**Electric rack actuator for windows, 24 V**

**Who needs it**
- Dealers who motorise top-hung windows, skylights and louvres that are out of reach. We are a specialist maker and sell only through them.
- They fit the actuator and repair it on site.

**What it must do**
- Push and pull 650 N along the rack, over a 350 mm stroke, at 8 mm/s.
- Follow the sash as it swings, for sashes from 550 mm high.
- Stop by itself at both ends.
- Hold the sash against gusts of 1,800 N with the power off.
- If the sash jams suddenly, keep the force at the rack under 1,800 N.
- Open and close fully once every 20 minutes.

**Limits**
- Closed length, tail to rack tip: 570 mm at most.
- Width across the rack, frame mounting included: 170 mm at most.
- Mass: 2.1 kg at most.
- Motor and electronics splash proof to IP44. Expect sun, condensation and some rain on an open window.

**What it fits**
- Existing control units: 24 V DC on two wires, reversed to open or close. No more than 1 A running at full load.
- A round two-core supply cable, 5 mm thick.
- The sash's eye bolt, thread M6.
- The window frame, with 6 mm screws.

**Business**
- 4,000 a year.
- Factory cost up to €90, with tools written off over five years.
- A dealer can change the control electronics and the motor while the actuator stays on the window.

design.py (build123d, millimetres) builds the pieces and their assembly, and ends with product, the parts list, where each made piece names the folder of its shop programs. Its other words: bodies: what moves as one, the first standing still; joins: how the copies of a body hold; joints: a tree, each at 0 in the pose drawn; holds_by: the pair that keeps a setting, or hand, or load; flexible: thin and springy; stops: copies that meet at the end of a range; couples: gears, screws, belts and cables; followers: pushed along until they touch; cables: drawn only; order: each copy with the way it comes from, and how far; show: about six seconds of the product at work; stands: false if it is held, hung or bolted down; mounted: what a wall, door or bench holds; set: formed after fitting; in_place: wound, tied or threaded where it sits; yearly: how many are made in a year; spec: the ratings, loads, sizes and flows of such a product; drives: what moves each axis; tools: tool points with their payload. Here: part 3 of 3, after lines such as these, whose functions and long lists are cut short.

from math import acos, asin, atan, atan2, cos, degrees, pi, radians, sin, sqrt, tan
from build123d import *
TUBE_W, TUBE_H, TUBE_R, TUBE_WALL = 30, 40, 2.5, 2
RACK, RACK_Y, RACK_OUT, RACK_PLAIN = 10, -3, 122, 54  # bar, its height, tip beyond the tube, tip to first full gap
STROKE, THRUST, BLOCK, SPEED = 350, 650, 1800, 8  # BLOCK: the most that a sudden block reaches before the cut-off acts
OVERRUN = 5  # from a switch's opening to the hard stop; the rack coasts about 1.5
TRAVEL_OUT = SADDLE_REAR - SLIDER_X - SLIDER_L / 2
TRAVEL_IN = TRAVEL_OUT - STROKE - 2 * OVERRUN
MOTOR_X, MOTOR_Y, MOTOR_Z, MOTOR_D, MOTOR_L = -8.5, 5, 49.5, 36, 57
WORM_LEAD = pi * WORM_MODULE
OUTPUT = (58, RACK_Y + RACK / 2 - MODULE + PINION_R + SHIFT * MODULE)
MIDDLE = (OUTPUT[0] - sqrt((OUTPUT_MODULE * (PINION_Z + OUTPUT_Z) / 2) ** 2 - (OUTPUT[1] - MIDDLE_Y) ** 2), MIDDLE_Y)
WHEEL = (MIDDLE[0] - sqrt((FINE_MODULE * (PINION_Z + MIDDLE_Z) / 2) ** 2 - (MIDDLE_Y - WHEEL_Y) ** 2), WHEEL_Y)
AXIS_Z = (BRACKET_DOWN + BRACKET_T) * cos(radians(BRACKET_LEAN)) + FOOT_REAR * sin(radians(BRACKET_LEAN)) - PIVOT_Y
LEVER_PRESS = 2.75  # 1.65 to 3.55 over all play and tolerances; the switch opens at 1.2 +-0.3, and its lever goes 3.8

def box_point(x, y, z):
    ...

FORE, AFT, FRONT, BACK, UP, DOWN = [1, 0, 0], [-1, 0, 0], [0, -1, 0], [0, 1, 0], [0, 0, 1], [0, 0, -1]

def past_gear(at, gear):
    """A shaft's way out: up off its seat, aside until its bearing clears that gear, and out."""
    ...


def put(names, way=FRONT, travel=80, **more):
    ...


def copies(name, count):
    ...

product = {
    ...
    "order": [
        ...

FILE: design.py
        {"group": "gearbox", "steps": [  # built and run on the bench
            {"put": ["Gear case-1"]},
            put("Output bush-1"),
            put(copies("Dowel", 2)),
            put("Output shaft-1", BACK),
            put("Output gear-1"),
            {"put": ["Output clip-1"], "path": [[-10, 0, 0], [0, -60, 0]]},
            {"put": ["@middle"], "path": past_gear(MIDDLE, OUTPUT)},
            {"put": ["@wheel"], "path": past_gear(WHEEL, MIDDLE)},
            put("@lid"),
            put(copies("Lid lock washer", 3)),
            put(copies("Lid screw", 3)),
            put("@worm", AFT, 45, lead=WORM_LEAD, at=box_point(MOTOR_X, MOTOR_Y, MOTOR_Z)),
            put("@brake", AFT, 20),
            put("@motor", AFT, 20),
            put(copies("Plate screw", 2), AFT),
            put("@board"),
            put(copies("Board screw", 3)),
            {"put": ["Motor plug-1"], "path": [[-8, 0, 0], [0, -20, 0]]},
        ]},
        {"group": "bracket", "steps": [{"put": ["Bracket-1"]}, put("Pivot bush-1", BACK, 50), put("Stop pin-1", FRONT, 20)]},
        {"put": ["Tube-1"]},
        put(copies("Rivet nut", 2)),
        put("@limits", AFT, 410),
        put("@tail", AFT, 30),
        put("Cap screw-2"),
        put("Cap screw-3", BACK, 20),
        put("@rack", FORE, 400, aside={"Switch plunger-2": [0, 0, LEVER_PRESS + 0.1]}),  # the cam lifts the outer switch's lever as it passes
        put("Pivot-1", BACK, 40),
        put("Pivot pin-1", FORE, 170),
        put("@nose", FORE, 150),
        put("Cap screw-1"),
        put("Limit plug-1"),
        put("Tube gasket-1"),
        put("@base"),
        put(copies("Screw seal", 2)),
        put(copies("Base screw", 2)),
        put("Standoff-1"),
        put("@gearbox", FRONT, 110),
        put(copies("Case screw", 2), BACK),
        put("Case screw seal-1"),
        put("Through screw-1", FRONT, 90),
        {"put": ["Limit plug-2"], "path": [[-8, 0, 0], [0, -20, 0]]},
        put("Cover-1"),
        put(["Screw seal-3", "Screw seal-4"]),
        put(copies("Cover screw", 2)),
        {"group": "plug", "steps": [{"put": ["Plug screw-1"]}, put("Plug O-ring-1", AFT, 20)]},
        put("@plug", FORE, 20),
        put("Thrust washer-1", BACK, 30),
        put("@bracket", BACK, 60),
        put("Thrust washer-2", BACK, 40),
        put("Pivot washer-1", BACK, 40),
        put("Pivot nut-1", BACK, 30),
        {"put": ["Cable strap-1"], "in_place": "tied"},
    ],
    "show": [
        {"move": {"stroke": TRAVEL_IN + OVERRUN, "swing": 0}, "seconds": 1.2},
        {"move": {"stroke": TRAVEL_OUT - OVERRUN, "swing": -12}, "seconds": 3},
        {"move": {"stroke": 0, "swing": 0}, "seconds": 2},
    ],
    "stands": False,
    "mounted": ["Bracket-1"],  # on the window's frame; the rack's tip is pinned to the sash as well
    "spec": {
        "grams": 1700,
        "volts": 24, "watts": 29, "ip": 44,  # IP44 is still to be tested for the box; the tube is open at the rack's teeth, and IP44 counts as missed there until its board, with joints and diodes in resin and grease in its plug, has passed a splash test
        "mates": [["Rack-1", "M6"]],
        "loads": [{"on": "Rack-1", "newtons": force, "way": AFT, "at": [RACK_OUT, TUBE_W / 2, AXIS_Z + RACK_Y]} for force in (THRUST, BLOCK)],
        "work": [{"drive": "stroke", "by": "motor", "out": "stroke", "travel": STROKE, "newtons": THRUST, "rated": 890}],  # what the motor's rated torque gives at the rack, at the highest friction
    },
}
